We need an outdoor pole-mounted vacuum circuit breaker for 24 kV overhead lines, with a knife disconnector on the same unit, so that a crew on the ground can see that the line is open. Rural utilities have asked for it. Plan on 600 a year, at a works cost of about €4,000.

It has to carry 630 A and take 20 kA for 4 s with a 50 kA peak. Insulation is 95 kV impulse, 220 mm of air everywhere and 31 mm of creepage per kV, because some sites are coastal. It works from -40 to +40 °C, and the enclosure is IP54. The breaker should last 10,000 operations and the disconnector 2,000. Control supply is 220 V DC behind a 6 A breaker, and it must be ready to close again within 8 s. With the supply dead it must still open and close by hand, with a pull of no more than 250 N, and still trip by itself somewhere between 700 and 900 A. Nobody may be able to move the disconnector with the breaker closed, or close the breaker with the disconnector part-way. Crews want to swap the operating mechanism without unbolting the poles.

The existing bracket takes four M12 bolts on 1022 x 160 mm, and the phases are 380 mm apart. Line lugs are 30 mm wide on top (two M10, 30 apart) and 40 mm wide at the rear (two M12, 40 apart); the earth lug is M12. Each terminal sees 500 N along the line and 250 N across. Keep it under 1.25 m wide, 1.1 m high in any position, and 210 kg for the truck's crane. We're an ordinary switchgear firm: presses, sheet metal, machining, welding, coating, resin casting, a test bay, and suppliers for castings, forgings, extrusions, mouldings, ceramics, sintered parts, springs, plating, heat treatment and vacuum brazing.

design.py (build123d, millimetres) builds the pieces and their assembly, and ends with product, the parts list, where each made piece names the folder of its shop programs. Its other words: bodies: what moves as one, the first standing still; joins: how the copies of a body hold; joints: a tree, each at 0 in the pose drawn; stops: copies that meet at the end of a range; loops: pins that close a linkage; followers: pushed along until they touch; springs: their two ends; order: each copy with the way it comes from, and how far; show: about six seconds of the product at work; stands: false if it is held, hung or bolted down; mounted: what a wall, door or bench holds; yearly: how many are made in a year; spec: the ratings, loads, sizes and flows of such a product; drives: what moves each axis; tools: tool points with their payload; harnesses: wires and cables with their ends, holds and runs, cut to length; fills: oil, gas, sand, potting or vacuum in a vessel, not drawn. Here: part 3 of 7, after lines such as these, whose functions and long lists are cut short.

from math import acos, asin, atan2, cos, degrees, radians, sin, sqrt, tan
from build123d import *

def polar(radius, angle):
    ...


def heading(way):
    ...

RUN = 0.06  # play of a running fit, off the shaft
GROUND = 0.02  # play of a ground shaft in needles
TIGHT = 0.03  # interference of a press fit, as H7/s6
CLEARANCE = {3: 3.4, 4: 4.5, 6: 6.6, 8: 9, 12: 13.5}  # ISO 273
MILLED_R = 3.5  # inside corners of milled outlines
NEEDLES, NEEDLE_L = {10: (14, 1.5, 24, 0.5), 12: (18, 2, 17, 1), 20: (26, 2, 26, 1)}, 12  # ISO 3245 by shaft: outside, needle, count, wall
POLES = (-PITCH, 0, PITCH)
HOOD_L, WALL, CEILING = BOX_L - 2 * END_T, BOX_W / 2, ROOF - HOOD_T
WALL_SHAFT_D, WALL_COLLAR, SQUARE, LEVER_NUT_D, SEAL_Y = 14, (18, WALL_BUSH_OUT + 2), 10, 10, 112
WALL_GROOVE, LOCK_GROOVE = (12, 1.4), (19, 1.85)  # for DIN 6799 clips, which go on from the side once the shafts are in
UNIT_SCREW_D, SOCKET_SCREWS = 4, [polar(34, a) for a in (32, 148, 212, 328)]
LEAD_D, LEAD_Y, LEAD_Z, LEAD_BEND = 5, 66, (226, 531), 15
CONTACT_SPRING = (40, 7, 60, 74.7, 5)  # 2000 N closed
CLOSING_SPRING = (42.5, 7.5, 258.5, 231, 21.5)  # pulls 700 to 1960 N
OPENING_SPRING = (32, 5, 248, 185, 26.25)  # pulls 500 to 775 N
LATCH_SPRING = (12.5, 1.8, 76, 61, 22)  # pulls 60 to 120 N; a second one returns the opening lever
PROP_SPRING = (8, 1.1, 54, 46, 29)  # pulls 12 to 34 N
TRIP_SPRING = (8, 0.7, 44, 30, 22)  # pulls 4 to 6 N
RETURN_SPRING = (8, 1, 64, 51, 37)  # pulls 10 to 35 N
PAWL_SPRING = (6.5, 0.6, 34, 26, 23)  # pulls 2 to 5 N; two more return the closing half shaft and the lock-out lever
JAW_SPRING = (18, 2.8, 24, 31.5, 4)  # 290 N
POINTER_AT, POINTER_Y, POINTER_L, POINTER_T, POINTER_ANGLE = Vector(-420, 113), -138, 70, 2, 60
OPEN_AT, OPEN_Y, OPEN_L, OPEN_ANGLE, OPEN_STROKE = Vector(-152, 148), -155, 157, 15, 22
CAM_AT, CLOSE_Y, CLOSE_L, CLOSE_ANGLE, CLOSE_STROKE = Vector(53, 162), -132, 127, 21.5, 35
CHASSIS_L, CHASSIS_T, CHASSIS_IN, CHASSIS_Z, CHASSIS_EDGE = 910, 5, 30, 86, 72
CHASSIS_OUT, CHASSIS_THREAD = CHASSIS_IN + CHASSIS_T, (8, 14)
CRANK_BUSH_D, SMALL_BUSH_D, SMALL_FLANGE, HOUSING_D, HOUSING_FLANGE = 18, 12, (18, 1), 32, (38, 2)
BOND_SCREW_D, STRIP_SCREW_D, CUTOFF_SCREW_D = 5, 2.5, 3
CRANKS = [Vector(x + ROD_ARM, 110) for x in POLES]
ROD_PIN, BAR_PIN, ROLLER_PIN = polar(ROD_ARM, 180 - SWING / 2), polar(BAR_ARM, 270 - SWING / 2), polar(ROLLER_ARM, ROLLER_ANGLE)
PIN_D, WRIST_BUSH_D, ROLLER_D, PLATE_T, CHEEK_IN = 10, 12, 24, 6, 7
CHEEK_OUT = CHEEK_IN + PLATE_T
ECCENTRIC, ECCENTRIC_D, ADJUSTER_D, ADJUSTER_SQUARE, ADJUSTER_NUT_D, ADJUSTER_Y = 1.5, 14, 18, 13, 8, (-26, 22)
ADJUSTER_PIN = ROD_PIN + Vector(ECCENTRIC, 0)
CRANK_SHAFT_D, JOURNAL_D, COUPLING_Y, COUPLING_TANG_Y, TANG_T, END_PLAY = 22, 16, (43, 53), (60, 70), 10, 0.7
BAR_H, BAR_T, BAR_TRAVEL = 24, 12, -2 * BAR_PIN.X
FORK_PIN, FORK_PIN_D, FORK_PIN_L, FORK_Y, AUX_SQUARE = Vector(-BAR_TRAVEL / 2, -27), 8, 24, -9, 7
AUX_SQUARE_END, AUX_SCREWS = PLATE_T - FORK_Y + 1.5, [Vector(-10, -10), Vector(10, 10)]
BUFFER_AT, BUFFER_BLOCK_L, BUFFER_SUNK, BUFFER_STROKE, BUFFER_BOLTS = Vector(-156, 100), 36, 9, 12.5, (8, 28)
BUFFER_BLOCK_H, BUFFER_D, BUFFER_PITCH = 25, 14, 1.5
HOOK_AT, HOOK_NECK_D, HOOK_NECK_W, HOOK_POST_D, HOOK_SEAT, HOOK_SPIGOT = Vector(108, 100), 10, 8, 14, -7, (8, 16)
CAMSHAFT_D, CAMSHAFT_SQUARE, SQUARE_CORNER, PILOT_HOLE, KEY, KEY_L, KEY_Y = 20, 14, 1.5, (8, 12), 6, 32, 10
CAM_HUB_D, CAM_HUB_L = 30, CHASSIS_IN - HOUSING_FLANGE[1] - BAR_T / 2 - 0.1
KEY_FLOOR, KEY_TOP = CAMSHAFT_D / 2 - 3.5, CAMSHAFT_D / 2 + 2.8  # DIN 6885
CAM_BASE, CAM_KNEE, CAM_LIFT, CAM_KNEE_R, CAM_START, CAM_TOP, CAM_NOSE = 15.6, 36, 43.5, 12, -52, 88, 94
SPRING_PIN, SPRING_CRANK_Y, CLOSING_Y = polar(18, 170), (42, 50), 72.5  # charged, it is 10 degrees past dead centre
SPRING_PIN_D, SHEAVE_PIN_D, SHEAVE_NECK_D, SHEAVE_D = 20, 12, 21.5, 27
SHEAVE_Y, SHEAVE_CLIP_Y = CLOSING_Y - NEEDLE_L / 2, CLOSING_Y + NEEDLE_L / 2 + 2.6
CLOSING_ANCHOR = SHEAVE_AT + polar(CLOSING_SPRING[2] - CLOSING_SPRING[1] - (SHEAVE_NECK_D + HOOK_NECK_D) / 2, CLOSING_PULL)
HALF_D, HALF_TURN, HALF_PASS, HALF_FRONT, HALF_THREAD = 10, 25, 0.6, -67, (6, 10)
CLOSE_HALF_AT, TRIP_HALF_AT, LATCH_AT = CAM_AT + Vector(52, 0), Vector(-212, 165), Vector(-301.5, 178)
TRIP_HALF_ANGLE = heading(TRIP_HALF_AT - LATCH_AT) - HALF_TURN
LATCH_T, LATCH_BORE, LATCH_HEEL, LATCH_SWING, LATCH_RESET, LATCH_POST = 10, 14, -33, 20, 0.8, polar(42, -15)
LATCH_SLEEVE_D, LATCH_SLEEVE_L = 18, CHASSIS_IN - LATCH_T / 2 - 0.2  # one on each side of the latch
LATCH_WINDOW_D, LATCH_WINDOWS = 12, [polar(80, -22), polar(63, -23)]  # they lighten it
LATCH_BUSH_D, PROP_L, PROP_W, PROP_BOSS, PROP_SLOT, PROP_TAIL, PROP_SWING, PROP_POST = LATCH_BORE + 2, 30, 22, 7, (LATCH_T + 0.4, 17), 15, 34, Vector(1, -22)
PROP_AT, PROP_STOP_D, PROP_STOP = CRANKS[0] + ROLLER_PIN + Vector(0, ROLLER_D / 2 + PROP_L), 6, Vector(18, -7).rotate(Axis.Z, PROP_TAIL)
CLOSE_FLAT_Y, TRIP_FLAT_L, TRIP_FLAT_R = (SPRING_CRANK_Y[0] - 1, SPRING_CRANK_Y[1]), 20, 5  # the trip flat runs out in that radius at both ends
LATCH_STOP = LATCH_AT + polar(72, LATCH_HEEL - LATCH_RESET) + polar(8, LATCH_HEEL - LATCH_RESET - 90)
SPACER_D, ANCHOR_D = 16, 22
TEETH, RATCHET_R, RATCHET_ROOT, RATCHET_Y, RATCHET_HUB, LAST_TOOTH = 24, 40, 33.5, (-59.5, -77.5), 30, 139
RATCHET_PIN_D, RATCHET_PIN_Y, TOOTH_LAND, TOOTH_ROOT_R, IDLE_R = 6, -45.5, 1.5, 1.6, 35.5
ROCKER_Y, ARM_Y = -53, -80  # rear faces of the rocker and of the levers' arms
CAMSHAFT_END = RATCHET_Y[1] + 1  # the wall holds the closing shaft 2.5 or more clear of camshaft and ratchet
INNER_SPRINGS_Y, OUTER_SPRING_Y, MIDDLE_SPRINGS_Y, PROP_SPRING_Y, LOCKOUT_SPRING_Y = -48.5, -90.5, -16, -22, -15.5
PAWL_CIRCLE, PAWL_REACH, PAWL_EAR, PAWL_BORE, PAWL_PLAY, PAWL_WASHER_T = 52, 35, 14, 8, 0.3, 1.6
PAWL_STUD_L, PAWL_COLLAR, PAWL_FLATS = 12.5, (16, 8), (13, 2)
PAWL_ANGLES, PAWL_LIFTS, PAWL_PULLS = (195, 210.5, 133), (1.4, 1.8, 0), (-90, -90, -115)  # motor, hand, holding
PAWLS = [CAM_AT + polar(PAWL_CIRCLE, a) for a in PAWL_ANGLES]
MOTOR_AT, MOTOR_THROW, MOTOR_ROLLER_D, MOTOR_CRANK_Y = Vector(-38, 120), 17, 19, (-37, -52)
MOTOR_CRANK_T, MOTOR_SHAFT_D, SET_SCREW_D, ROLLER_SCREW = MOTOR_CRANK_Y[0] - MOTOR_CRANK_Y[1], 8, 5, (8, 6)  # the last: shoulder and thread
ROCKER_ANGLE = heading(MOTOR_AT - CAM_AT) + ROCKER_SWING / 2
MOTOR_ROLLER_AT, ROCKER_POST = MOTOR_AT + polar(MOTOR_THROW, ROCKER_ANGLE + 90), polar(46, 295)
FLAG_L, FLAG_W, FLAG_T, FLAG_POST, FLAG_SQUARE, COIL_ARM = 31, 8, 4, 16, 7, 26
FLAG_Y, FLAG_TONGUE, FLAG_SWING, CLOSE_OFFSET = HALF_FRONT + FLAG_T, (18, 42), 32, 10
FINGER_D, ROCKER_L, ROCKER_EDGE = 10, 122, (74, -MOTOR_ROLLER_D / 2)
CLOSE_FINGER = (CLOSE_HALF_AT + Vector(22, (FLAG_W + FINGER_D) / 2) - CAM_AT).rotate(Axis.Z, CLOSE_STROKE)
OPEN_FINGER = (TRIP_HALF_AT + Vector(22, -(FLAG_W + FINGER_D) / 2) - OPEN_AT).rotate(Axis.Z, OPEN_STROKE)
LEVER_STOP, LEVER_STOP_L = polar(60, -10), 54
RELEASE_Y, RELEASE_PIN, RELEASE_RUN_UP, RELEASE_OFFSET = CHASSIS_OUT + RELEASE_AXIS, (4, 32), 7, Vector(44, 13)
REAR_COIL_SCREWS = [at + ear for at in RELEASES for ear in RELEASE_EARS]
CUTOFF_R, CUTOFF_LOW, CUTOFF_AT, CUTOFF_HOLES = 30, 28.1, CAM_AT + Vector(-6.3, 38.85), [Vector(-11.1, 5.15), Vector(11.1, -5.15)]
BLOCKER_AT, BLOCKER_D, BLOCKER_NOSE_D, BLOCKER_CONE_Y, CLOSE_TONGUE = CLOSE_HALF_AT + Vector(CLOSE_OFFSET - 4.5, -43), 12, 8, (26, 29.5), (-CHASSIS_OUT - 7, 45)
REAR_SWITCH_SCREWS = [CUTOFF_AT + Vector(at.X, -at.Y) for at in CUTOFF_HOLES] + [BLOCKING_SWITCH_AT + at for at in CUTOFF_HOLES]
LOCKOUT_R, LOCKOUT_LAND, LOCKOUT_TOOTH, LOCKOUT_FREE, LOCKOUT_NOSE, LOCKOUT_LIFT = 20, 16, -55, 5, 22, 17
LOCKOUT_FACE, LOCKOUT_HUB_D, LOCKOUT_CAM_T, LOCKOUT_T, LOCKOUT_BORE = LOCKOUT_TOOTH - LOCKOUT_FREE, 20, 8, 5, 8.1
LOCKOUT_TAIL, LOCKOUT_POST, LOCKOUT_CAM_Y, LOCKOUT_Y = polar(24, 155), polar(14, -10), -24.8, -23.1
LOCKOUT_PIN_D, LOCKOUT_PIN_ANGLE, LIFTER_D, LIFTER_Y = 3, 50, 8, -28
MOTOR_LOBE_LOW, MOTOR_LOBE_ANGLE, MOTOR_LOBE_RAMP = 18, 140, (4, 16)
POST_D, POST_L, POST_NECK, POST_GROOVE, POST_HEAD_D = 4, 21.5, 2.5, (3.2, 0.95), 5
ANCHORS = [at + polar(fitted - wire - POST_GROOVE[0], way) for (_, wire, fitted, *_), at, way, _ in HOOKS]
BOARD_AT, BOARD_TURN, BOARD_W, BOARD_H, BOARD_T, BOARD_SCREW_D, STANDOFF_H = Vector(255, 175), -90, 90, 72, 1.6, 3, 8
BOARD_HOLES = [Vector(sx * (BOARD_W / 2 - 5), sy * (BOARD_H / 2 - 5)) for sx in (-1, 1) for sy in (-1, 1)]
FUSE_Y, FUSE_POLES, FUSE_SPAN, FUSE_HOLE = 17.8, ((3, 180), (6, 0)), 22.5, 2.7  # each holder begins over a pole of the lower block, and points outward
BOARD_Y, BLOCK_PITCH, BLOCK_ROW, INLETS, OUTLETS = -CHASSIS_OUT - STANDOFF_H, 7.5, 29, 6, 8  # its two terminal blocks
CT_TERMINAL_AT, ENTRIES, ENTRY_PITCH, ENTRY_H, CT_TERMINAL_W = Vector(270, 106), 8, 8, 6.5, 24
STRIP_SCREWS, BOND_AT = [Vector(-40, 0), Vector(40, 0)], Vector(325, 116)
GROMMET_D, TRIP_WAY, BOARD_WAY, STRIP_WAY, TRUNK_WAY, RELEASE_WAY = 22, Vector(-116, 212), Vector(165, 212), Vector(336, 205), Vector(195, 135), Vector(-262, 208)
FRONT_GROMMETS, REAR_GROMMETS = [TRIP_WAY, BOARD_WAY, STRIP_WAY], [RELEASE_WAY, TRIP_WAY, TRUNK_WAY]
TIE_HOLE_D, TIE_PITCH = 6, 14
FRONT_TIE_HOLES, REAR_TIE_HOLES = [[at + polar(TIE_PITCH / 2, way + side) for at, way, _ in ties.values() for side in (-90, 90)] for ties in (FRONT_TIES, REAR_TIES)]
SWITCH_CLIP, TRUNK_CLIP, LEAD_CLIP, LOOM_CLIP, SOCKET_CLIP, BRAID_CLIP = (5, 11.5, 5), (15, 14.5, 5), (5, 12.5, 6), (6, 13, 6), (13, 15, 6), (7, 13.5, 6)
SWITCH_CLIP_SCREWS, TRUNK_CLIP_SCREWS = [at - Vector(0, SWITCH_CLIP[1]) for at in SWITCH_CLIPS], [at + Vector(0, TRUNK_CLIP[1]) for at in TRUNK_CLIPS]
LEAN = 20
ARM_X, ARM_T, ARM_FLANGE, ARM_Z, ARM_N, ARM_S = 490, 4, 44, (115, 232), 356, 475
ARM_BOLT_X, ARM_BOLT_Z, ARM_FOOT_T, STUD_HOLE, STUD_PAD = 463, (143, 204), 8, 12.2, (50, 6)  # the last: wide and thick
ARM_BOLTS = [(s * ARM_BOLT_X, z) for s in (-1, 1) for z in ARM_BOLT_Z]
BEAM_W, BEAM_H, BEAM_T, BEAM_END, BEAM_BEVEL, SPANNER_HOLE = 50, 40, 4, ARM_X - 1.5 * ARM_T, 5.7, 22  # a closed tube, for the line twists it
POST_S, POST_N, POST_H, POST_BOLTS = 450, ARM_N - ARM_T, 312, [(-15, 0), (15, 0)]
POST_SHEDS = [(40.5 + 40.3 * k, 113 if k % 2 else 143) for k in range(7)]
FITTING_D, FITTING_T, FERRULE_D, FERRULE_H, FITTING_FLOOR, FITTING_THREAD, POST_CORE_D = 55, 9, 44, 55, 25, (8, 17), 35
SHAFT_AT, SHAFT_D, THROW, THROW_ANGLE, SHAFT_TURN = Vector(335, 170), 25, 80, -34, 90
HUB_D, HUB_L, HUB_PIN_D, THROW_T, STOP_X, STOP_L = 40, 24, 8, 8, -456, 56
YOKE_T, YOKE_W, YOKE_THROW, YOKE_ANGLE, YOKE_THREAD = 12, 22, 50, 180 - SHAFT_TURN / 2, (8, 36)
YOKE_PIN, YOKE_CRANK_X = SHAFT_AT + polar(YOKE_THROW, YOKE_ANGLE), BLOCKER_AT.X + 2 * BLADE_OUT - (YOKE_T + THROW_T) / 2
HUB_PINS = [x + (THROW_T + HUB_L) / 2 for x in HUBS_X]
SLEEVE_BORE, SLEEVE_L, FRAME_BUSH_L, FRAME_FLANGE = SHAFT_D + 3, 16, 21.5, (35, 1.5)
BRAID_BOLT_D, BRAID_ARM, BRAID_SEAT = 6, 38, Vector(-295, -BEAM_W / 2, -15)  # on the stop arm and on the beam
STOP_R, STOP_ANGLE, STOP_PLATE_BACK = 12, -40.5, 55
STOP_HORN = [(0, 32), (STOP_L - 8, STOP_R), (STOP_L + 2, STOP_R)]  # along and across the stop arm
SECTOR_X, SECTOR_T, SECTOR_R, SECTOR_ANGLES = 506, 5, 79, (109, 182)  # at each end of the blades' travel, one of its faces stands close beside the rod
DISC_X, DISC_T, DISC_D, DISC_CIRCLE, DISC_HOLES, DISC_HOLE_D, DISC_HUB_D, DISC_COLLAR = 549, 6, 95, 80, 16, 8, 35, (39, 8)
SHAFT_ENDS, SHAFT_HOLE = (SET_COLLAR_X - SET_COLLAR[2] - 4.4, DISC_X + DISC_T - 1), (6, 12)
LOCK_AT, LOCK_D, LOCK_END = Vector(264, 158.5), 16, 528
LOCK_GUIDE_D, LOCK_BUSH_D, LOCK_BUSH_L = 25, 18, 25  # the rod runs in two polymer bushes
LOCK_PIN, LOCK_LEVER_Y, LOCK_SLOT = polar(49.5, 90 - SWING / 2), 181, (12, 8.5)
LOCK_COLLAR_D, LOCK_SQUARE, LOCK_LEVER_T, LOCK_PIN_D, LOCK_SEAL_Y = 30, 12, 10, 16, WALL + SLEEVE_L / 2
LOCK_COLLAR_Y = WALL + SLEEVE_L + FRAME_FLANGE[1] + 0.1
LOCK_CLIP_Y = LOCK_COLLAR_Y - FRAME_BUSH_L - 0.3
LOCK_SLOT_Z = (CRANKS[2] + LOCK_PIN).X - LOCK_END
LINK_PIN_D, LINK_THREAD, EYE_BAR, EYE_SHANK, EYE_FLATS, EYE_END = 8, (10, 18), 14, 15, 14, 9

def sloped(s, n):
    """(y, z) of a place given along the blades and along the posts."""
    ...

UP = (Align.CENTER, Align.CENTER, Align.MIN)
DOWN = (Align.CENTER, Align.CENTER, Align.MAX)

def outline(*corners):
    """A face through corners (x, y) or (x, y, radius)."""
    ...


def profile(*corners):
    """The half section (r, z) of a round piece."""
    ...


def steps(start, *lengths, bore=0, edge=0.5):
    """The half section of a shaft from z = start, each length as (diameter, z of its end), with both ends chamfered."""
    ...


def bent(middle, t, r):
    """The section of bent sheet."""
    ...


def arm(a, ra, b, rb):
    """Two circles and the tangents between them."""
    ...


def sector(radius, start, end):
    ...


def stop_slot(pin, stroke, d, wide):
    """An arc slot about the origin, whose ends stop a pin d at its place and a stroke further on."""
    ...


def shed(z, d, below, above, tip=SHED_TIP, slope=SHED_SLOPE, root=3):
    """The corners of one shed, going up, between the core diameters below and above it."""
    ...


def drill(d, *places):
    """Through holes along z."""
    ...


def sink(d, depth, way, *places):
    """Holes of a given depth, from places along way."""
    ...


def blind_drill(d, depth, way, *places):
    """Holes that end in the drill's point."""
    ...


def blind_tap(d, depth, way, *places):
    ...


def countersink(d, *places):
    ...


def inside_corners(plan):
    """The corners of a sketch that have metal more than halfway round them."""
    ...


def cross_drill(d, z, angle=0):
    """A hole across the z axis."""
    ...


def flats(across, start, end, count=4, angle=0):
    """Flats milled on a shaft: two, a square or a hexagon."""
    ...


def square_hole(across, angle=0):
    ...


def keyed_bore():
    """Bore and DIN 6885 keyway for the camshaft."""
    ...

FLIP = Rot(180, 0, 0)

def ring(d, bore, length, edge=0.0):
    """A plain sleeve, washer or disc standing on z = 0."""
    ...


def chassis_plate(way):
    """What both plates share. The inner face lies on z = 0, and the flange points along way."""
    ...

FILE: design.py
def make_rear_plate():
    with BuildPart() as plate:
        add(chassis_plate(-1))
        with Locations(*[(x, CEILING, CHASSIS_IN - LEAD_Y) for x in POLES]):
            Box(16, 2 * CHASSIS_T, 16, mode=Mode.SUBTRACT)  # for the transformers' leads
        drill(SPACER_D, CLOSING_ANCHOR)
        drill(44, MOTOR_AT)
        drill(GROMMET_D, *REAR_GROMMETS)
        drill(TIE_HOLE_D, *REAR_TIE_HOLES)
        drill(TRUNK_CLIP[2], *TRUNK_CLIP_SCREWS)
        drill(BOND_SCREW_D, BOND_AT)
        drill(STRIP_SCREW_D, *[CT_TERMINAL_AT + at for at in STRIP_SCREWS])
        drill(UNIT_SCREW_D, *REAR_COIL_SCREWS)
        countersink(CHASSIS_THREAD[0], Pos(LATCH_STOP.X, LATCH_STOP.Y, -CHASSIS_T) * FLIP)  # under a release
        drill(BLOCKER_D, BLOCKER_AT)
        drill(CUTOFF_SCREW_D, *REAR_SWITCH_SCREWS)
        drill(CLEARANCE[UNIT_SCREW_D], *[POINTER_AT + at for at in AUX_SCREWS])
    return plate.part


def spacer(*groove):
    with BuildPart() as pillar:
        revolve(steps(-CHASSIS_IN, *groove, (SPACER_D, CHASSIS_IN)))
        for s in (-1, 1):
            blind_tap(*CHASSIS_THREAD, (0, 0, -s), (0, 0, s * CHASSIS_IN))
    return pillar.part


def make_spacer():
    return spacer()


def make_grooved_spacer():
    return spacer((SPACER_D, -3), (HOOK_NECK_D, 3))  # the opening spring's hook lies in the groove


def make_lever_stop():
    with BuildPart() as stop:
        revolve(steps(0, (SPACER_D, LEVER_STOP_L), edge=1))
        blind_tap(*CHASSIS_THREAD, (0, 0, 1), (0, 0, 0))
    return stop.part


def make_spring_anchor():
    with BuildPart() as anchor:
        revolve(steps(-CHASSIS_IN, (ANCHOR_D, CHASSIS_IN), (SPACER_D - RUN, CLOSING_Y - HOOK_NECK_W / 2), (HOOK_NECK_D, CLOSING_Y + HOOK_NECK_W / 2), (SPACER_D - RUN, CLOSING_Y + HOOK_NECK_W)))
        blind_tap(*CHASSIS_THREAD, (0, 0, 1), (0, 0, -CHASSIS_IN))
    return anchor.part


def make_buffer_block():
    with BuildPart() as block:
        Box(BUFFER_BLOCK_L, BUFFER_BLOCK_H, 2 * CHASSIS_IN, align=(Align.MIN, Align.CENTER, Align.CENTER))
        cross_drill(BUFFER_D, 0)
        for s in (-1, 1):
            blind_tap(*CHASSIS_THREAD, (0, 0, -s), *[(x, 0, s * CHASSIS_IN) for x in BUFFER_BOLTS])
    return block.part


def cheek(journal):
    with BuildPart() as plate:
        with BuildSketch():
            for pin, boss in ((ADJUSTER_PIN, 14), (BAR_PIN, 11), (ROLLER_PIN, 11)):
                add(arm((0, 0), 18, pin, boss))
        extrude(amount=PLATE_T)
        drill(CRANK_SHAFT_D + 0.1, (0, 0))
        drill(PIN_D, BAR_PIN, ROLLER_PIN)
        drill(journal, ADJUSTER_PIN)
    return plate.part


def make_crank_cheek():
    return cheek(PIN_D)


def make_rear_cheek():
    return cheek(ADJUSTER_D)


def adjuster_section():
    return steps(ADJUSTER_Y[0], (ADJUSTER_NUT_D, 0.5 - CHEEK_OUT), (PIN_D - RUN, -CHEEK_IN), (ADJUSTER_D - RUN, ADJUSTER_Y[1]))


def make_eccentric_pin():
    """It carries the push link. Turned by its square from below, it sets the pole's wipe; its nut clamps it to the front cheek."""
    with BuildPart() as pin:  # z runs to the rear
        revolve(adjuster_section())
        with BuildSketch():
            Circle(ADJUSTER_D)
            with Locations((-ECCENTRIC, 0)):
                Circle((ECCENTRIC_D - RUN) / 2, mode=Mode.SUBTRACT)
        extrude(amount=CHEEK_IN, both=True, mode=Mode.SUBTRACT)
        flats(ADJUSTER_SQUARE, CHEEK_OUT + 1, ADJUSTER_Y[1])
    return pin.part


def crank_lengths(end):
    shoulder = CHASSIS_IN - 1.1
    return steps(-CHASSIS_OUT - 6, (JOURNAL_D - RUN, -shoulder), (CRANK_SHAFT_D, shoulder), (JOURNAL_D - RUN, end))


def make_crank_shaft():
    with BuildPart() as shaft:
        revolve(crank_lengths(CHASSIS_OUT + 6))
    return shaft.part


def make_tanged_crank_shaft():
    with BuildPart() as shaft:
        revolve(crank_lengths(COUPLING_Y[1]))
        flats(TANG_T - RUN, *COUPLING_Y, count=2)
    return shaft.part


def headed_pin(d, grip, head, groove, clip, *tip):
    """Its head lies above z = 0, as a screw's; the groove takes a DIN 6799 clip."""
    with BuildPart() as pin:
        revolve(steps(2.5, (head, 0), (d, -grip - 0.1), (groove, -grip - clip - 0.15), (d, -grip - clip - 2), *tip))
    return pin.part


def make_crank_pin():
    return headed_pin(PIN_D - RUN, 2 * CHEEK_OUT, 14, 8, 1)


def make_roller_pin():
    return headed_pin(PIN_D - GROUND, 2 * CHEEK_OUT, 14, 8, 1)


def make_long_roller_pin():
    """Its tip lifts the lock-out lever as the breaker comes fully open."""
    return headed_pin(PIN_D - GROUND, 2 * CHEEK_OUT, 14, 8, 1, (LIFTER_D, LIFTER_Y - CHEEK_OUT))


def make_roller():
    return ring(ROLLER_D, NEEDLES[PIN_D][0], 2 * CHEEK_IN - 0.4, 0.5)


def make_drive_bar():
    z, fork, face = (CRANKS[0] + BAR_PIN).Y, POINTER_AT + FORK_PIN, BUFFER_AT.X - BAR_TRAVEL
    seat = HOOK_AT + Vector(0, HOOK_SEAT, BAR_T / 2)
    with BuildPart() as bar:
        with BuildSketch():
            add(arm((fork.X, z), BAR_H / 2, CRANKS[2] + BAR_PIN, BAR_H / 2))
            add(arm((fork.X, z), BAR_H / 2, fork, 9))
            add(outline((face - 45, z), (face, z), (face, BUFFER_AT.Y + 12, 2), (face - 20, BUFFER_AT.Y + 12, 5)))
            add(outline((seat.X - 35, z), (seat.X + 12, z), (seat.X + 12, seat.Y, 2), (seat.X - 12, seat.Y, 5)))
        extrude(amount=BAR_T)
        drill(PIN_D, *[at + BAR_PIN for at in CRANKS])
        drill(FORK_PIN_D, fork)
        blind_drill(HOOK_SPIGOT[0], HOOK_SPIGOT[1] + 2, (0, -1, 0), seat)
    return bar.part


def make_hook_post():
    with BuildPart() as post:  # the opening spring's eye drops over its head
        revolve(steps(HOOK_SEAT - HOOK_SPIGOT[1], (HOOK_SPIGOT[0] + TIGHT, HOOK_SEAT), (HOOK_POST_D, -3), (HOOK_NECK_D, 3), (HOOK_POST_D, 6)))
    return post.part


def make_fork_pin():
    return ring(FORK_PIN_D + TIGHT, 0, FORK_PIN_L, 0.5)


def make_pointer_fork():
    reach = FORK_PIN.length
    with BuildPart() as fork:
        with BuildSketch():
            add(arm((0, 0), 11, (reach + 1, 0), 10))
            add(arm((reach - 3, 0), 4.2, (reach + 1, 0), 4.2), mode=Mode.SUBTRACT)
        extrude(amount=PLATE_T)
        square_hole(AUX_SQUARE + 0.1)
    return fork.part


def make_bearing_housing():
    with BuildPart() as housing:
        revolve(steps(HOUSING_FLANGE[1] - NEEDLE_L, (HOUSING_D + 2 * TIGHT, 0), HOUSING_FLANGE, bore=NEEDLES[CAMSHAFT_D][0]))
    return housing.part


def make_camshaft():
    with BuildPart() as shaft:  # z runs to the rear
        revolve(steps(CAMSHAFT_END, (CAMSHAFT_D - GROUND, SPRING_CRANK_Y[0]), (CAMSHAFT_D - 2, SPRING_CRANK_Y[1])))
        flats(CAMSHAFT_SQUARE - RUN, *SPRING_CRANK_Y)
        with BuildSketch(Plane.YZ.offset(KEY_FLOOR)):
            with Locations((0, KEY_Y)):
                SlotOverall(KEY_L, KEY, rotation=90)
        extrude(amount=KEY, mode=Mode.SUBTRACT)
        cross_drill(RATCHET_PIN_D, RATCHET_PIN_Y, 90)
        blind_drill(*PILOT_HOLE, (0, 0, 1), (0, 0, CAMSHAFT_END))  # pilots the closing lever's shaft
    return shaft.part


def closing_cam(stock=0):
    """stock is what grinding takes off the top land. It lifts the roller 1.3 past the closed position, so that the prop drops in."""
    lift = CAM_LIFT + stock
    foot, knee = polar(CAM_BASE, CAM_START), polar(CAM_KNEE, CAM_START + degrees(acos(CAM_BASE / CAM_KNEE)))
    top, nose, heel = polar(lift, CAM_TOP), polar(lift, CAM_NOSE), polar(CAM_BASE, CAM_NOSE + 2)
    with BuildPart() as cam:
        with BuildSketch() as plan:
            with BuildLine():
                Line(foot, knee)
                TangentArc(top, knee, tangent=polar(1, CAM_TOP - 90))
                ThreePointArc(top, polar(lift, (CAM_TOP + CAM_NOSE) / 2), nose)
                Line(nose, heel)
                ThreePointArc(heel, polar(CAM_BASE, CAM_START - 90), foot)
            make_face()
            fillet(plan.vertices().sort_by_distance(knee)[0], CAM_KNEE_R)
            fillet(plan.vertices().sort_by_distance(nose)[0], 2.5)
            fillet(inside_corners(plan), MILLED_R)
        extrude(amount=BAR_T)
        keyed_bore()
    return cam.part


def make_closing_cam():
    return closing_cam()


def make_cam_sleeve():
    return ring(CAM_HUB_D, CAMSHAFT_D, CAM_HUB_L, 0.5)


def make_cutoff_cam():
    with BuildPart() as cam:
        with BuildSketch():
            with BuildLine():  # the switch drops into the notch when the spring is charged
                ThreePointArc(polar(CUTOFF_R, 120), polar(CUTOFF_R, 270), polar(CUTOFF_R, 81))
                Line(polar(CUTOFF_R, 81), polar(CUTOFF_LOW, 86))
                ThreePointArc(polar(CUTOFF_LOW, 86), polar(CUTOFF_LOW, 90), polar(CUTOFF_LOW, 100))
                Line(polar(CUTOFF_LOW, 100), polar(CUTOFF_R, 120))
            make_face()
        extrude(amount=8)
        Cylinder(CAM_HUB_D / 2, CAM_HUB_L, align=UP)
        keyed_bore()
    return cam.part


def half_shaft_catch(pivot, half):
    """Radius and angle from the centre line of a tip that rests on a half shaft."""
    reach = (half - pivot).length
    return reach - HALF_PASS, degrees(asin((HALF_D - RUN) / 2 / reach))


def sheave_pin(stock=0):
    """The lengths of the spring crank's pin, from the front of the web; the groove is for a DIN 471 circlip."""
    race, clip = SHEAVE_PIN_D - GROUND + 2 * stock, SHEAVE_CLIP_Y - SPRING_CRANK_Y[0]
    return [(SPRING_PIN_D, SHEAVE_Y - SPRING_CRANK_Y[0] - 0.1), (race, clip), (11.5, clip + 1.2), (race, clip + 3)]


def spring_crank(stock=0):
    """stock is what grinding takes off the pin and the tip of the catch."""
    radius, angle = half_shaft_catch(CAM_AT, CLOSE_HALF_AT)
    thick = SPRING_CRANK_Y[1] - SPRING_CRANK_Y[0]
    with BuildPart() as crank:
        with BuildSketch() as plan:
            add(arm((0, 0), 18, SPRING_PIN, 12))
            add(sector(radius, angle - degrees(stock / radius), angle + 30))
            fillet(inside_corners(plan), 2.5 * MILLED_R)
            RectangleRounded(CAMSHAFT_SQUARE, CAMSHAFT_SQUARE, SQUARE_CORNER, mode=Mode.SUBTRACT)
        extrude(amount=thick)
        revolve(Pos(SPRING_PIN) * steps(thick, *sheave_pin(stock), edge=0), Axis(SPRING_PIN, (0, 0, 1)))
        mirror(about=Plane.XY, mode=Mode.REPLACE)  # the pin points to the rear
    return crank.part


def make_spring_crank():
    return spring_crank()


def make_spring_sheave():
    rim = (NEEDLE_L - HOOK_NECK_W) / 2
    with BuildPart() as sheave:  # it carries the closing spring's hook, and its rims pass through the hook's eye
        revolve(steps(0, (SHEAVE_D, rim), (SHEAVE_NECK_D, NEEDLE_L - rim), (SHEAVE_D, NEEDLE_L), bore=NEEDLES[SHEAVE_PIN_D][0]))
    return sheave.part


def ratchet_teeth(root_radius=TOOTH_ROOT_R):
    """Saw teeth of 60 degrees with radial flanks. Two are left out: the pawls idle there when the spring is charged."""
    flanks, corners = [LAST_TOOTH - 360 / TEETH * k for k in range(TEETH)], []
    for flank in flanks[:-2]:
        root = polar(RATCHET_ROOT, flank)
        corners += [(root.X, root.Y, root_radius), polar(RATCHET_R, flank), polar(RATCHET_R, flank - TOOTH_LAND)]
    corners += [(at.X, at.Y, MILLED_R) for at in (polar(IDLE_R, flank) for flank in flanks[-2:])]
    return outline(*corners[::-1])


def ratchet_wheel(rim):
    hub, groove = RATCHET_Y[0] + CHASSIS_OUT + 5.5, RATCHET_Y[0] - ROCKER_Y - 0.1
    with BuildPart() as wheel:
        extrude(rim, RATCHET_Y[0] - RATCHET_Y[1], dir=(0, 0, 1))
        revolve(steps(hub, (RATCHET_HUB - RUN, groove - 1.6), (28.6, groove), (RATCHET_HUB - RUN, 1)))
        drill(CAMSHAFT_D, (0, 0))
        cross_drill(RATCHET_PIN_D, RATCHET_Y[0] - RATCHET_PIN_Y, 90)
    return wheel.part


def make_ratchet_wheel():
    return ratchet_wheel(ratchet_teeth())


def make_pawl():
    """Its nose is rounder than the root of a tooth, so it bears only on the flat of the flank."""
    edge = [(RATCHET_ROOT - 2.7, -PAWL_REACH), (41, -PAWL_REACH), (50.5, -26), (57, -5), (45.2, 0), (43, -18), (42, -25.3)]  # about the ratchet's axis
    with BuildPart() as pawl:
        with BuildSketch() as plan:
            add(arm((0, 0), 8, (PAWL_EAR, 0), 4.5))
            add(outline(*[polar(r, a) - Vector(PAWL_CIRCLE, 0) for r, a in edge]))
            fillet(inside_corners(plan), MILLED_R)
            fillet(plan.vertices().sort_by(Axis.X)[0], TOOTH_ROOT_R + 0.2)
        extrude(amount=PLATE_T)
        drill(PAWL_BORE, (0, 0))
        drill(POST_D, (PAWL_EAR, 0))
    return pawl.part


def pawl_lengths(start):
    end = start + PLATE_T + PAWL_PLAY + 0.1
    return [(PAWL_BORE - RUN, end), (6, end + 0.75), (PAWL_BORE - RUN, end + 2.4)]


def pawl_pin(washer):
    with BuildPart() as pin:
        revolve(steps(-PLATE_T - 1.5, (10, -PLATE_T), (PAWL_BORE + TIGHT, 0), *pawl_lengths(washer)))
    return pin.part


def make_pawl_pin():
    return pawl_pin(0)


def make_hand_pawl_pin():
    return pawl_pin(PAWL_WASHER_T)


def make_pawl_stud():
    shoulder = PLATE_T - ROCKER_Y - CHASSIS_OUT
    with BuildPart() as stud:
        revolve(steps(-PAWL_STUD_L, (PAWL_BORE, 0), PAWL_COLLAR, (12, shoulder), *pawl_lengths(shoulder)))
        flats(*PAWL_FLATS, PAWL_COLLAR[1], count=2)
    return stud.part


def pawl_carrier(k):
    """The part of an arm that carries pawl k and its spring."""
    ear, anchor = polar(PAWL_CIRCLE + PAWL_EAR, PAWL_ANGLES[k] + 1), ANCHORS[k] - CAM_AT
    with BuildSketch() as plan:
        add(arm((0, 0), 21, ear, 11))
        add(arm(ear, 11, anchor, 6))
    return plan.sketch


def pawl_holes(k):
    drill(PAWL_BORE, PAWLS[k] - CAM_AT)
    drill(10, polar(PAWL_CIRCLE + PAWL_EAR, PAWL_ANGLES[k] + 1))
    drill(POST_D, ANCHORS[k] - CAM_AT)


def make_rocker():
    edge = ROCKER_EDGE[1]
    with BuildPart() as rocker:
        with BuildSketch():
            add(pawl_carrier(0))
            add(Rot(0, 0, ROCKER_ANGLE) * outline((0, edge), (ROCKER_L, edge, 2), (ROCKER_L, edge - 10, 4), (60, edge - 24), (0, edge - 10)))
            add(arm((0, 0), 21, ROCKER_POST, 6))
        extrude(amount=PLATE_T)
        drill(RATCHET_HUB, (0, 0))
        drill(POST_D, ROCKER_POST)
        pawl_holes(0)
    return rocker.part


def make_closing_arm():
    with BuildPart() as lever:
        with BuildSketch():
            add(pawl_carrier(1))
            add(arm((0, 0), 21, CLOSE_FINGER, 10))
        extrude(amount=PLATE_T)
        square_hole(SQUARE + 0.1)
        drill(8, CLOSE_FINGER)
        pawl_holes(1)
    return lever.part


def make_opening_arm():
    with BuildPart() as lever:
        with BuildSketch():
            add(arm((0, 0), 14, OPEN_FINGER, 10))
            add(arm((0, 0), 14, LEVER_STOP.rotate(Axis.Z, OPEN_STROKE / 2) * 0.85, 28))
            add(stop_slot(LEVER_STOP, OPEN_STROKE, SPACER_D, SPACER_D + 1.5), mode=Mode.SUBTRACT)
        extrude(amount=PLATE_T)
        square_hole(SQUARE + 0.1)
        drill(8, OPEN_FINGER)
    return lever.part


def make_lever_finger():
    (neck, half), middle = POST_GROOVE, MIDDLE_SPRINGS_Y - ARM_Y
    with BuildPart() as finger:  # its tip, behind the front plate, takes the return spring
        revolve(steps(-PLATE_T, (7.8, 0), (FINGER_D, middle - 5), (POST_HEAD_D, middle - half), (neck, middle + half), (POST_HEAD_D, middle + POST_NECK)))
    return finger.part


def make_motor_crank():
    with BuildPart() as crank:
        extrude(arm((0, 0), 11, (MOTOR_THROW, 0), 7), MOTOR_CRANK_T)
        drill(MOTOR_SHAFT_D, (0, 0))
        drill(ROLLER_SCREW[1], (MOTOR_THROW, 0))
        sink(SET_SCREW_D, 11, (-1, 0, 0), (0, 0, MOTOR_CRANK_T / 2))
    return crank.part


def make_motor_roller():
    return ring(MOTOR_ROLLER_D, ROLLER_SCREW[0], 9.8, 0.5)


def half_shaft(end, turn):
    """What both share. z runs to the front; their flats face -x."""
    d, clip, face = HALF_D - RUN, CHASSIS_OUT + SMALL_FLANGE[1] + 0.1, -HALF_FRONT - 0.2
    with BuildPart() as shaft:
        revolve(steps(-end, (d, -clip - 1.05), (8, -clip), (d, clip), (8, clip + 1.05), (d, face), (HALF_THREAD[0], face + HALF_THREAD[1])))
        flats(FLAG_SQUARE, -FLAG_Y, face, angle=-turn)
    return shaft.part


def make_closing_half_shaft():
    with BuildPart() as shaft:
        add(half_shaft(SPRING_CRANK_Y[1], HALF_TURN))
        flats(0, -CLOSE_FLAT_Y[1], -CLOSE_FLAT_Y[0], count=1, angle=180)
        cross_drill(LOCKOUT_PIN_D, -LOCKOUT_CAM_Y, LOCKOUT_PIN_ANGLE - HALF_TURN)
    return shaft.part


def make_trip_half_shaft():
    """Behind the chassis it carries the cross pin that the overcurrent releases strike."""
    with BuildPart() as shaft:
        add(half_shaft(RELEASE_Y + 6, TRIP_HALF_ANGLE))
        with BuildSketch(Plane.XZ), Locations((-HALF_D, 0)):  # the latch strikes here at each closing, so the flat has no sharp root
            RectangleRounded(2 * HALF_D, TRIP_FLAT_L + 2 * TRIP_FLAT_R, TRIP_FLAT_R)
        extrude(amount=HALF_D, both=True, mode=Mode.SUBTRACT)
        cross_drill(RELEASE_PIN[0], -RELEASE_Y, 90 - TRIP_HALF_ANGLE)
    return shaft.part


def make_lockout_cam():
    """During a closing the lever's nose rides on the tooth's back, and drops in once the half shaft has returned."""
    foot, crest = [MOTOR_LOBE_ANGLE + turn for turn in MOTOR_LOBE_RAMP]
    with BuildPart() as cam:
        with BuildSketch():
            Circle(LOCKOUT_HUB_D / 2)
            add(sector(LOCKOUT_LAND, LOCKOUT_TOOTH - 30, LOCKOUT_TOOTH))
            add(sector(LOCKOUT_R, LOCKOUT_TOOTH, LOCKOUT_TOOTH + FLAG_SWING))
            add(sector(MOTOR_LOBE_LOW, MOTOR_LOBE_ANGLE - 15, foot))
            add(outline((0, 0), polar(MOTOR_LOBE_LOW, foot), polar(LOCKOUT_R, crest)))
            add(sector(LOCKOUT_R, crest, foot + FLAG_SWING))
        extrude(amount=LOCKOUT_CAM_T)
        drill(HALF_D, (0, 0))
        cross_drill(LOCKOUT_PIN_D, LOCKOUT_CAM_T / 2, LOCKOUT_PIN_ANGLE)
    return cam.part


def make_lockout_lever():
    """The tooth's force runs along its nose into the pivot."""
    edge = (LOCKOUT_R - LOCKOUT_LAND) / 2
    nose = [Vector(*p).rotate(Axis.Z, LOCKOUT_FACE + 90) for p in ((0, edge), (LOCKOUT_NOSE, edge), (LOCKOUT_NOSE, -2 * edge))]
    with BuildPart() as lever:
        with BuildSketch():
            add(arm((0, 0), 8, LOCKOUT_POST, 4.5))
            add(arm((0, 0), 4, LOCKOUT_TAIL, 4))
            add(outline(*nose, LOCKOUT_POST))
        extrude(amount=LOCKOUT_T)
        drill(LOCKOUT_BORE, (0, 0))
        drill(POST_D, LOCKOUT_POST)
    return lever.part


def flag(side, end, high, neck, offset=0):
    """One arm takes the lever's finger. The other ends in a tongue, bent back to y = end, that the solenoid strikes."""
    low, bend, tongue = FLAG_TONGUE[0], offset - FLAG_T - 1, offset + FLAG_T / 2
    back = bend - neck
    with BuildPart() as plate:
        with BuildSketch():
            Circle(9)
            add(arm((0, 0), FLAG_W / 2, polar(FLAG_L, -side * HALF_TURN), FLAG_W / 2))
            add(arm((0, 0), FLAG_W, polar(FLAG_POST + POST_D, -side * HALF_TURN), FLAG_W / 2))
            add(outline(*[(x, side * y, r) for x, y, r in ((5, 0, 0), (bend, 14, 0), (bend, high, 0), (back, high, 2), (back, 16, 4), (-8, 0, 0))]))
        extrude(amount=FLAG_T)
        extrude(Plane.XZ.offset(-side * low) * bent([(bend, FLAG_T / 2), (tongue, FLAG_T / 2), (tongue, FLAG_Y - end)], FLAG_T, FLAG_T), side * (low - high))
        square_hole(FLAG_SQUARE + 0.1)
        drill(POST_D, polar(FLAG_POST, -side * HALF_TURN))
    return plate.part


def make_closing_flag():
    return flag(-1, *CLOSE_TONGUE, FLAG_W, CLOSE_OFFSET)  # its tongue reaches down to the blocking rod


def make_trip_flag():
    return flag(1, CLOSE_TONGUE[0], FLAG_TONGUE[1], 2 * FLAG_W)

def make_trip_latch():
    radius, angle = half_shaft_catch(LATCH_AT, TRIP_HALF_AT)
    tip = heading(TRIP_HALF_AT - LATCH_AT) - angle
    pivot = PROP_AT - LATCH_AT  # the prop bears 6 beside the axle, and so kicks the latch out
    with BuildPart() as latch:
        with BuildSketch() as plan:
            add(arm((0, 0), 13, LATCH_POST, 5))
            add(sector(radius, LATCH_HEEL, tip))
            add(outline((0, 0), (-9, -6), (pivot.X - 4, pivot.Y - PROP_BOSS, PROP_BOSS), (32, pivot.Y - PROP_BOSS - 2, 6), polar(54, LATCH_HEEL + 12)))
            fillet(inside_corners(plan), MILLED_R)
        extrude(amount=LATCH_T)
        drill(LATCH_BUSH_D, (0, 0))
        drill(LINK_PIN_D, pivot)
        drill(PROP_STOP_D, pivot + PROP_STOP)
        drill(POST_D, LATCH_POST)
        drill(LATCH_WINDOW_D, *LATCH_WINDOWS)
    return latch.part


def latch_prop(stock=0):
    """stock is what grinding takes off its foot."""
    root, heel, tip = [tuple(Vector(*p).rotate(Axis.Z, PROP_TAIL))[:2] for p in ((5, -4), (23, -4), (23, 3))]  # the tail, which rests on the dowel
    with BuildPart() as prop:
        with BuildSketch():
            add(outline((-3, -PROP_L - stock, 0.5), (6, -PROP_L - stock, 2), (*root, 9.5), (*heel, 2), (*tip, 2), (-PROP_BOSS - 0.8, PROP_BOSS - 0.5, PROP_BOSS - 0.5)))
        extrude(amount=PROP_W)
        with Locations((0, 0, PROP_W / 2)):
            Box(2 * PROP_L, 2 * PROP_SLOT[1], PROP_SLOT[0], mode=Mode.SUBTRACT)
        drill(LINK_PIN_D, (0, 0))
        drill(POST_D, PROP_POST)
    return prop.part


def make_latch_prop():
    """It straddles the latch, and gives way to the open roller. So latch and half shaft reset before a closing, and only the prop has to snap in."""
    return latch_prop()


def make_prop_pin():
    return headed_pin(LINK_PIN_D - RUN, PROP_W, 14, 6, 0.7)


def make_latch_axle():
    """It takes the blow as the roller lands on the prop, so it has no groove or shoulder between the plates."""
    with BuildPart() as axle:
        revolve(steps(-CHASSIS_OUT, (HALF_D + TIGHT, -CHASSIS_IN), (LATCH_BORE - RUN, CHASSIS_IN), (HALF_D - RUN, CHASSIS_OUT)))
        chamfer(axle.edges().filter_by(GeomType.CIRCLE).group_by(SortBy.RADIUS)[-1], 0.5)  # leads bush and sleeves on
    return axle.part


def make_latch_sleeve():
    return ring(LATCH_SLEEVE_D, LATCH_BORE, LATCH_SLEEVE_L, 0.3)


def make_spring_post():
    with BuildPart() as post:  # the neck lies on z = 0; the foot is knurled
        revolve(steps(POST_NECK - POST_L, (POST_D + TIGHT, -POST_GROOVE[1]), POST_GROOVE, (POST_HEAD_D, POST_NECK), edge=0.3))
    return post.part


def make_control_board():
    """It carries the fuses and varistors of the control circuits, and the anti-pumping relay."""
    with BuildPart() as board:
        with BuildSketch():
            RectangleRounded(BOARD_W, BOARD_H, 2)
        extrude(amount=BOARD_T)
        drill(BOARD_SCREW_D + 0.2, *BOARD_HOLES)
        drill(FUSE_HOLE, *[Vector(block_pole(pole, -1).X, FUSE_Y) + polar(FUSE_SPAN / 2, turn) for pole, turn in FUSE_POLES])
    return board.part


def block_pole(pole, side):
    """Where a pole of the board's upper (1) or lower (-1) terminal block lies on it, counted from the left."""
    return Vector(BLOCK_PITCH * (pole - ((INLETS if side > 0 else OUTLETS) + 1) / 2), side * BLOCK_ROW)


def spring(outside, wire, fitted, *_):
    return ring(outside, outside - 2 * wire, fitted)


def hooked_spring(outside, wire, fitted, _, coils):
    r = (outside - wire) / 2
    with BuildPart() as hook:
        with BuildLine(Plane.XZ):
            Line((r, 2 * r), (r, r))
            CenterArc((0, r), r, 0, -238)
        with BuildSketch(Plane.XY.offset(2 * r)), Locations((r, 0)):
            Circle(0.49 * wire)
        sweep()
    with BuildPart() as coil:
        revolve(steps(2 * r - wire / 2, (outside, fitted - 2 * r + wire / 2), bore=outside - 2 * wire, edge=0))
        add([hook.part, Pos(0, 0, fitted) * Rot(0, 0, 360 * coils) * FLIP * hook.part])
        Box(2 * outside, 2 * outside, fitted, align=UP, mode=Mode.INTERSECT)
    return coil.part


def make_contact_spring():
    return spring(*CONTACT_SPRING)


def make_closing_spring():
    return hooked_spring(*CLOSING_SPRING)


def make_opening_spring():
    return hooked_spring(*OPENING_SPRING)


def make_latch_spring():
    return hooked_spring(*LATCH_SPRING)


def make_prop_spring():
    return hooked_spring(*PROP_SPRING)


def make_trip_spring():
    return hooked_spring(*TRIP_SPRING)


def make_return_spring():
    return hooked_spring(*RETURN_SPRING)


def make_pawl_spring():
    return hooked_spring(*PAWL_SPRING)


def make_jaw_spring():
    return spring(*JAW_SPRING)


# ---- Disconnector
def make_right_arm():
    """Lies as (y, z); the outer face is z = 0, and the flanges point to -z."""
    bend, c, s = 2 * ARM_T, cos(radians(LEAN)), sin(radians(LEAN))
    front, low, high, n = WALL + bend, ARM_Z[0] + bend, ARM_Z[1] - bend, ARM_N - bend
    corners = [sloped(ARM_S, n), Vector((n - high * c) / s, high), Vector(front, high), Vector(front, low), Vector((ARM_S + low * s) / c, low)]
    flange = bent([(-1, -ARM_T / 2), (bend - ARM_T / 2, -ARM_T / 2), (bend - ARM_T / 2, -ARM_FLANGE)], ARM_T, ARM_T)
    with BuildPart() as side:
        extrude(outline(*corners), -ARM_T)
        for a, b in zip(corners, corners[1:]):
            way = (b - a).normalized()
            extrude(Plane(b - way * 0.5, x_dir=(way.Y, -way.X, 0), z_dir=-way) * flange, (b - a).length - 1)
        sink(CLEARANCE[12], ARM_T, (1, 0, 0), *[(WALL, z, x - ARM_X) for x, z in ARM_BOLTS[2:]])
        drill(SLEEVE_BORE + 0.4, SHAFT_AT)
        drill(LOCK_BUSH_D + 0.5, LOCK_AT)
    return side.part


def make_left_arm():
    with BuildPart() as side:
        add(make_right_arm())
        mirror(about=Plane.XY, mode=Mode.REPLACE)
    return side.part


def make_arm_foot():
    """It backs an arm's bolted flange, and closes the corners to the two beside it."""
    with BuildPart() as foot:
        with Locations((ARM_X - ARM_FLANGE - ARM_BOLT_X, ARM_Z[0] + ARM_T)):
            Box(ARM_FLANGE - 2 * ARM_T, ARM_Z[1] - ARM_Z[0] - 2 * ARM_T, ARM_FOOT_T, align=Align.MIN)
        drill(CLEARANCE[12], *[(0, z) for z in ARM_BOLT_Z])
    return foot.part


def make_cross_beam():
    with BuildPart() as beam:
        with BuildSketch(Plane.YZ), Locations((0, -BEAM_H / 2)):
            RectangleRounded(BEAM_W, BEAM_H, 2 * BEAM_T)
            RectangleRounded(BEAM_W - 2 * BEAM_T, BEAM_H - 2 * BEAM_T, BEAM_T, mode=Mode.SUBTRACT)
        extrude(amount=ARM_X, both=True)
        for s in (-1, 1):  # the bevels clear the bends of the arms and take the weld
            split(bisect_by=Plane((s * BEAM_END, 0, -BEAM_H / 2), z_dir=(-s, 0, -tan(radians(BEAM_BEVEL)))))
        drill(CLEARANCE[8], *[(x + u, v) for x in POLES for u, v in POST_BOLTS])
        sink(SPANNER_HOLE, BEAM_T, (0, 0, 1), *[(x + u, v, -BEAM_H) for x in POLES for u, v in POST_BOLTS])
    return beam.part


def make_bearing_sleeve():
    return ring(HUB_D, SLEEVE_BORE, SLEEVE_L, 0.5)


def make_interlock_guide():
    return ring(LOCK_GUIDE_D, LOCK_BUSH_D, 2 * LOCK_BUSH_L, 0.5)


def make_disconnector_shaft():
    start, end = SHAFT_ENDS
    with BuildPart() as shaft:
        revolve(steps(start, (SHAFT_D - RUN, DISC_X + 1), (18, end)))
        for x in HUB_PINS:
            cross_drill(HUB_PIN_D, x, 90)
        blind_drill(*SHAFT_HOLE, (0, 0, -1), (0, 0, end))
    return shaft.part


def make_crank_hub():
    with BuildPart() as hub:
        revolve(steps(0, (HUB_D, HUB_L), bore=SHAFT_D))
        cross_drill(HUB_PIN_D, HUB_L / 2, 90)
    return hub.part


def shaft_crank(throw):
    with BuildPart() as crank:
        with BuildSketch():
            add(arm((0, 0), 25, (throw - 25, 0), 11))
            add(arm((0, 0), 11, (throw, 0), 11))
        extrude(amount=THROW_T)
        drill(SHAFT_D + 0.2, (0, 0))
        drill(LINK_PIN_D, (throw, 0))
    return crank.part


def make_link_crank():
    return shaft_crank(THROW)


def make_yoke_crank():
    return shaft_crank(YOKE_THROW)


def make_yoke():
    """Lies as (y, z) about the blocking rod. The crank pushes it forward in mid-swing, and draws it back at both ends."""
    high, low = YOKE_PIN.Y - BLOCKER_AT.Y, 2 * SHAFT_AT.Y - YOKE_PIN.Y - BLOCKER_AT.Y
    with BuildPart() as yoke:
        with BuildSketch():
            add(outline((-YOKE_W / 2, -10, 2), (YOKE_W / 2, -10, 2), (YOKE_W / 2, high + 13, 8), (-YOKE_W / 2, high + 13, 8)))
            add(arm((0, low - 1), LINK_PIN_D / 2 + 0.1, (0, high + 1), LINK_PIN_D / 2 + 0.1), mode=Mode.SUBTRACT)
        extrude(amount=YOKE_T)
        cross_drill(YOKE_THREAD[0], YOKE_T / 2)
    return yoke.part


def make_blocking_rod():
    """While the blades are under way its nose stands before the closing flag, and its cone opens the closing coil's circuit."""
    nose, r, tip, end = (BLOCKER_NOSE_D - 0.1) / 2, (BLOCKER_D - 0.1) / 2, CLOSE_TONGUE[0] + 0.4, YOKE_PIN.X + YOKE_W / 2
    with BuildPart() as rod:  # z runs to the rear; it is set on its thread
        revolve(profile((0, tip), (nose - 0.2, tip), (nose, tip + 0.2), (nose, BLOCKER_CONE_Y[0]), (r, BLOCKER_CONE_Y[1]), (r, end - YOKE_THREAD[1]), (0, end - YOKE_THREAD[1])))
        revolve(steps(end - YOKE_THREAD[1] - 1, (YOKE_THREAD[0], end)))
    return rod.part


def make_stop_arm():
    with BuildPart() as stop:
        with BuildSketch():
            add(arm((0, 0), 25, (BRAID_ARM - 8, 0), STOP_R))
            add(arm((0, 0), STOP_R, (STOP_L, 0), STOP_R))
        extrude(amount=THROW_T)
        drill(SHAFT_D + 0.2, (0, 0))
        drill(BRAID_BOLT_D, (BRAID_ARM, 0))
    return stop.part


def make_stop_plate():
    """Lies as (y, z) about the shaft. It ties the left arm's flanges, and its two horns stop the stop arm."""
    horns = []
    for side, angle, z in ((-1, STOP_ANGLE, ARM_Z[0] + ARM_T), (1, STOP_ANGLE + SHAFT_TURN, ARM_Z[1] - ARM_T)):
        root, heel, tip = [Vector(along, side * across).rotate(Axis.Z, angle) for along, across in STOP_HORN]
        horns.append([root, heel, tip, (tip.X, z - SHAFT_AT.Y), (-STOP_PLATE_BACK, z - SHAFT_AT.Y)])
    with BuildPart() as plate:
        with BuildSketch():
            add(outline(*horns[0], *horns[1][::-1]))
            Circle(STOP_HORN[0][1], mode=Mode.SUBTRACT)
        extrude(amount=THROW_T)
    return plate.part


def make_disc_hub():
    start, (collar, wide) = ARM_X + 1.6, DISC_COLLAR
    seat = SECTOR_X + SECTOR_T - start  # the sector is welded against the collar
    with BuildPart() as hub:
        revolve(steps(0, (DISC_HUB_D, seat), (collar, seat + wide), (DISC_HUB_D, DISC_X - start), bore=SHAFT_D))
    return hub.part


def make_interlock_sector():
    with BuildPart() as plate:
        with BuildSketch() as plan:
            add(sector(SECTOR_R, *SECTOR_ANGLES))
            add(outline((0, 0), polar(23, SECTOR_ANGLES[0] - 73), polar(SECTOR_R, SECTOR_ANGLES[0])))
            Circle(23)
            fillet([plan.vertices().sort_by_distance(polar(SECTOR_R, a))[0] for a in SECTOR_ANGLES], 5)
        extrude(amount=SECTOR_T)
        drill(DISC_HUB_D + 0.1, (0, 0))
    return plate.part


def make_handle_disc():
    with BuildPart() as disc:
        Cylinder(DISC_D / 2, DISC_T, align=UP)
        drill(SHAFT_D + 0.2, (0, 0))
        with PolarLocations(DISC_CIRCLE / 2, DISC_HOLES):
            Hole(DISC_HOLE_D / 2)
    return disc.part


def coupling_slot(tang_end, angle):
    with Locations((0, 0, tang_end + END_PLAY)):
        Box(TANG_T, SHAFT_D, SHAFT_D, rotation=(0, 0, angle), align=DOWN, mode=Mode.SUBTRACT)


def make_interlock_coupling():
    """An Oldham coupling: it takes up the offset between the chassis and the bearing in the rear wall."""
    with BuildPart() as coupling:
        revolve(steps(COUPLING_Y[0] + END_PLAY, (SHAFT_D - 1, COUPLING_TANG_Y[1])))
        coupling_slot(COUPLING_Y[1], 0)
        flats(TANG_T - RUN, *COUPLING_TANG_Y, count=2, angle=90)
    return coupling.part


def make_interlock_shaft():
    """It moves the rod that bars the disconnector while the breaker is closed."""
    d, end = SHAFT_D - RUN, LOCK_LEVER_Y + LOCK_LEVER_T
    with BuildPart() as shaft:
        revolve(steps(COUPLING_TANG_Y[0] + END_PLAY, (d, LOCK_CLIP_Y - LOCK_GROOVE[1]), (LOCK_GROOVE[0], LOCK_CLIP_Y), (d, LOCK_SEAL_Y - 1.4), (21.8, LOCK_SEAL_Y + 1.4), (d, LOCK_COLLAR_Y),
                      (LOCK_COLLAR_D, LOCK_COLLAR_Y + 4), (22, LOCK_LEVER_Y), (16.5, end - 0.5), (LEVER_NUT_D, end + 12)))
        coupling_slot(COUPLING_TANG_Y[1], 90)
        flats(LOCK_SQUARE, LOCK_LEVER_Y, end - 0.5, angle=-heading(LOCK_PIN))
    return shaft.part


def make_interlock_lever():
    with BuildPart() as lever:
        extrude(arm((0, 0), 17, (LOCK_PIN.length, 0), 14), LOCK_LEVER_T)
        square_hole(LOCK_SQUARE + 0.3)
        drill(12, (LOCK_PIN.length, 0))
    return lever.part


def make_interlock_pin():
    tip = LOCK_AT.X - LOCK_LEVER_Y
    with BuildPart() as pin:
        revolve(steps(0, (11.7, LOCK_LEVER_T), (LOCK_PIN_D, tip - LOCK_D / 2 - 2), (8, tip + LOCK_D / 2 + 3)))
    return pin.part


def make_interlock_rod():
    with BuildPart() as rod:
        revolve(steps(LOCK_SLOT_Z - 14, (LOCK_D - 0.2, 0), edge=2))
        with BuildSketch(Plane.YZ):
            with Locations((0, LOCK_SLOT_Z)):
                SlotOverall(*LOCK_SLOT)
        extrude(amount=LOCK_D, both=True, mode=Mode.SUBTRACT)
    return rod.part


def make_post_fitting():
    with BuildPart() as fitting:
        revolve(steps(0, (FITTING_D, FITTING_T), (FERRULE_D, FERRULE_H), edge=1))
        sink(POST_CORE_D, FERRULE_H, (0, 0, 1), (0, 0, FITTING_FLOOR))
        blind_tap(*FITTING_THREAD, (0, 0, 1), *POST_BOLTS)
    return fitting.part


def make_post_core():
    return ring(POST_CORE_D, 0, POST_H - 2 * FITTING_FLOOR)


def make_post_sheds():
    cores = [54, 54, 48, 48, 48, 48, 54, 54]
    sheds = [c for k, (z, d) in enumerate(POST_SHEDS) for c in shed(z, d, cores[k], cores[k + 1], tip=3, slope=8)]
    top = POST_H - FITTING_T
    with BuildPart() as housing:
        revolve(profile((0, FITTING_T), (cores[0] / 2, FITTING_T), *sheds, (cores[-1] / 2, top), (0, top)))
        revolve(steps(0, (FERRULE_D, FERRULE_H), (POST_CORE_D, POST_H - FERRULE_H), (FERRULE_D, POST_H), edge=0), mode=Mode.SUBTRACT)
    return housing.part
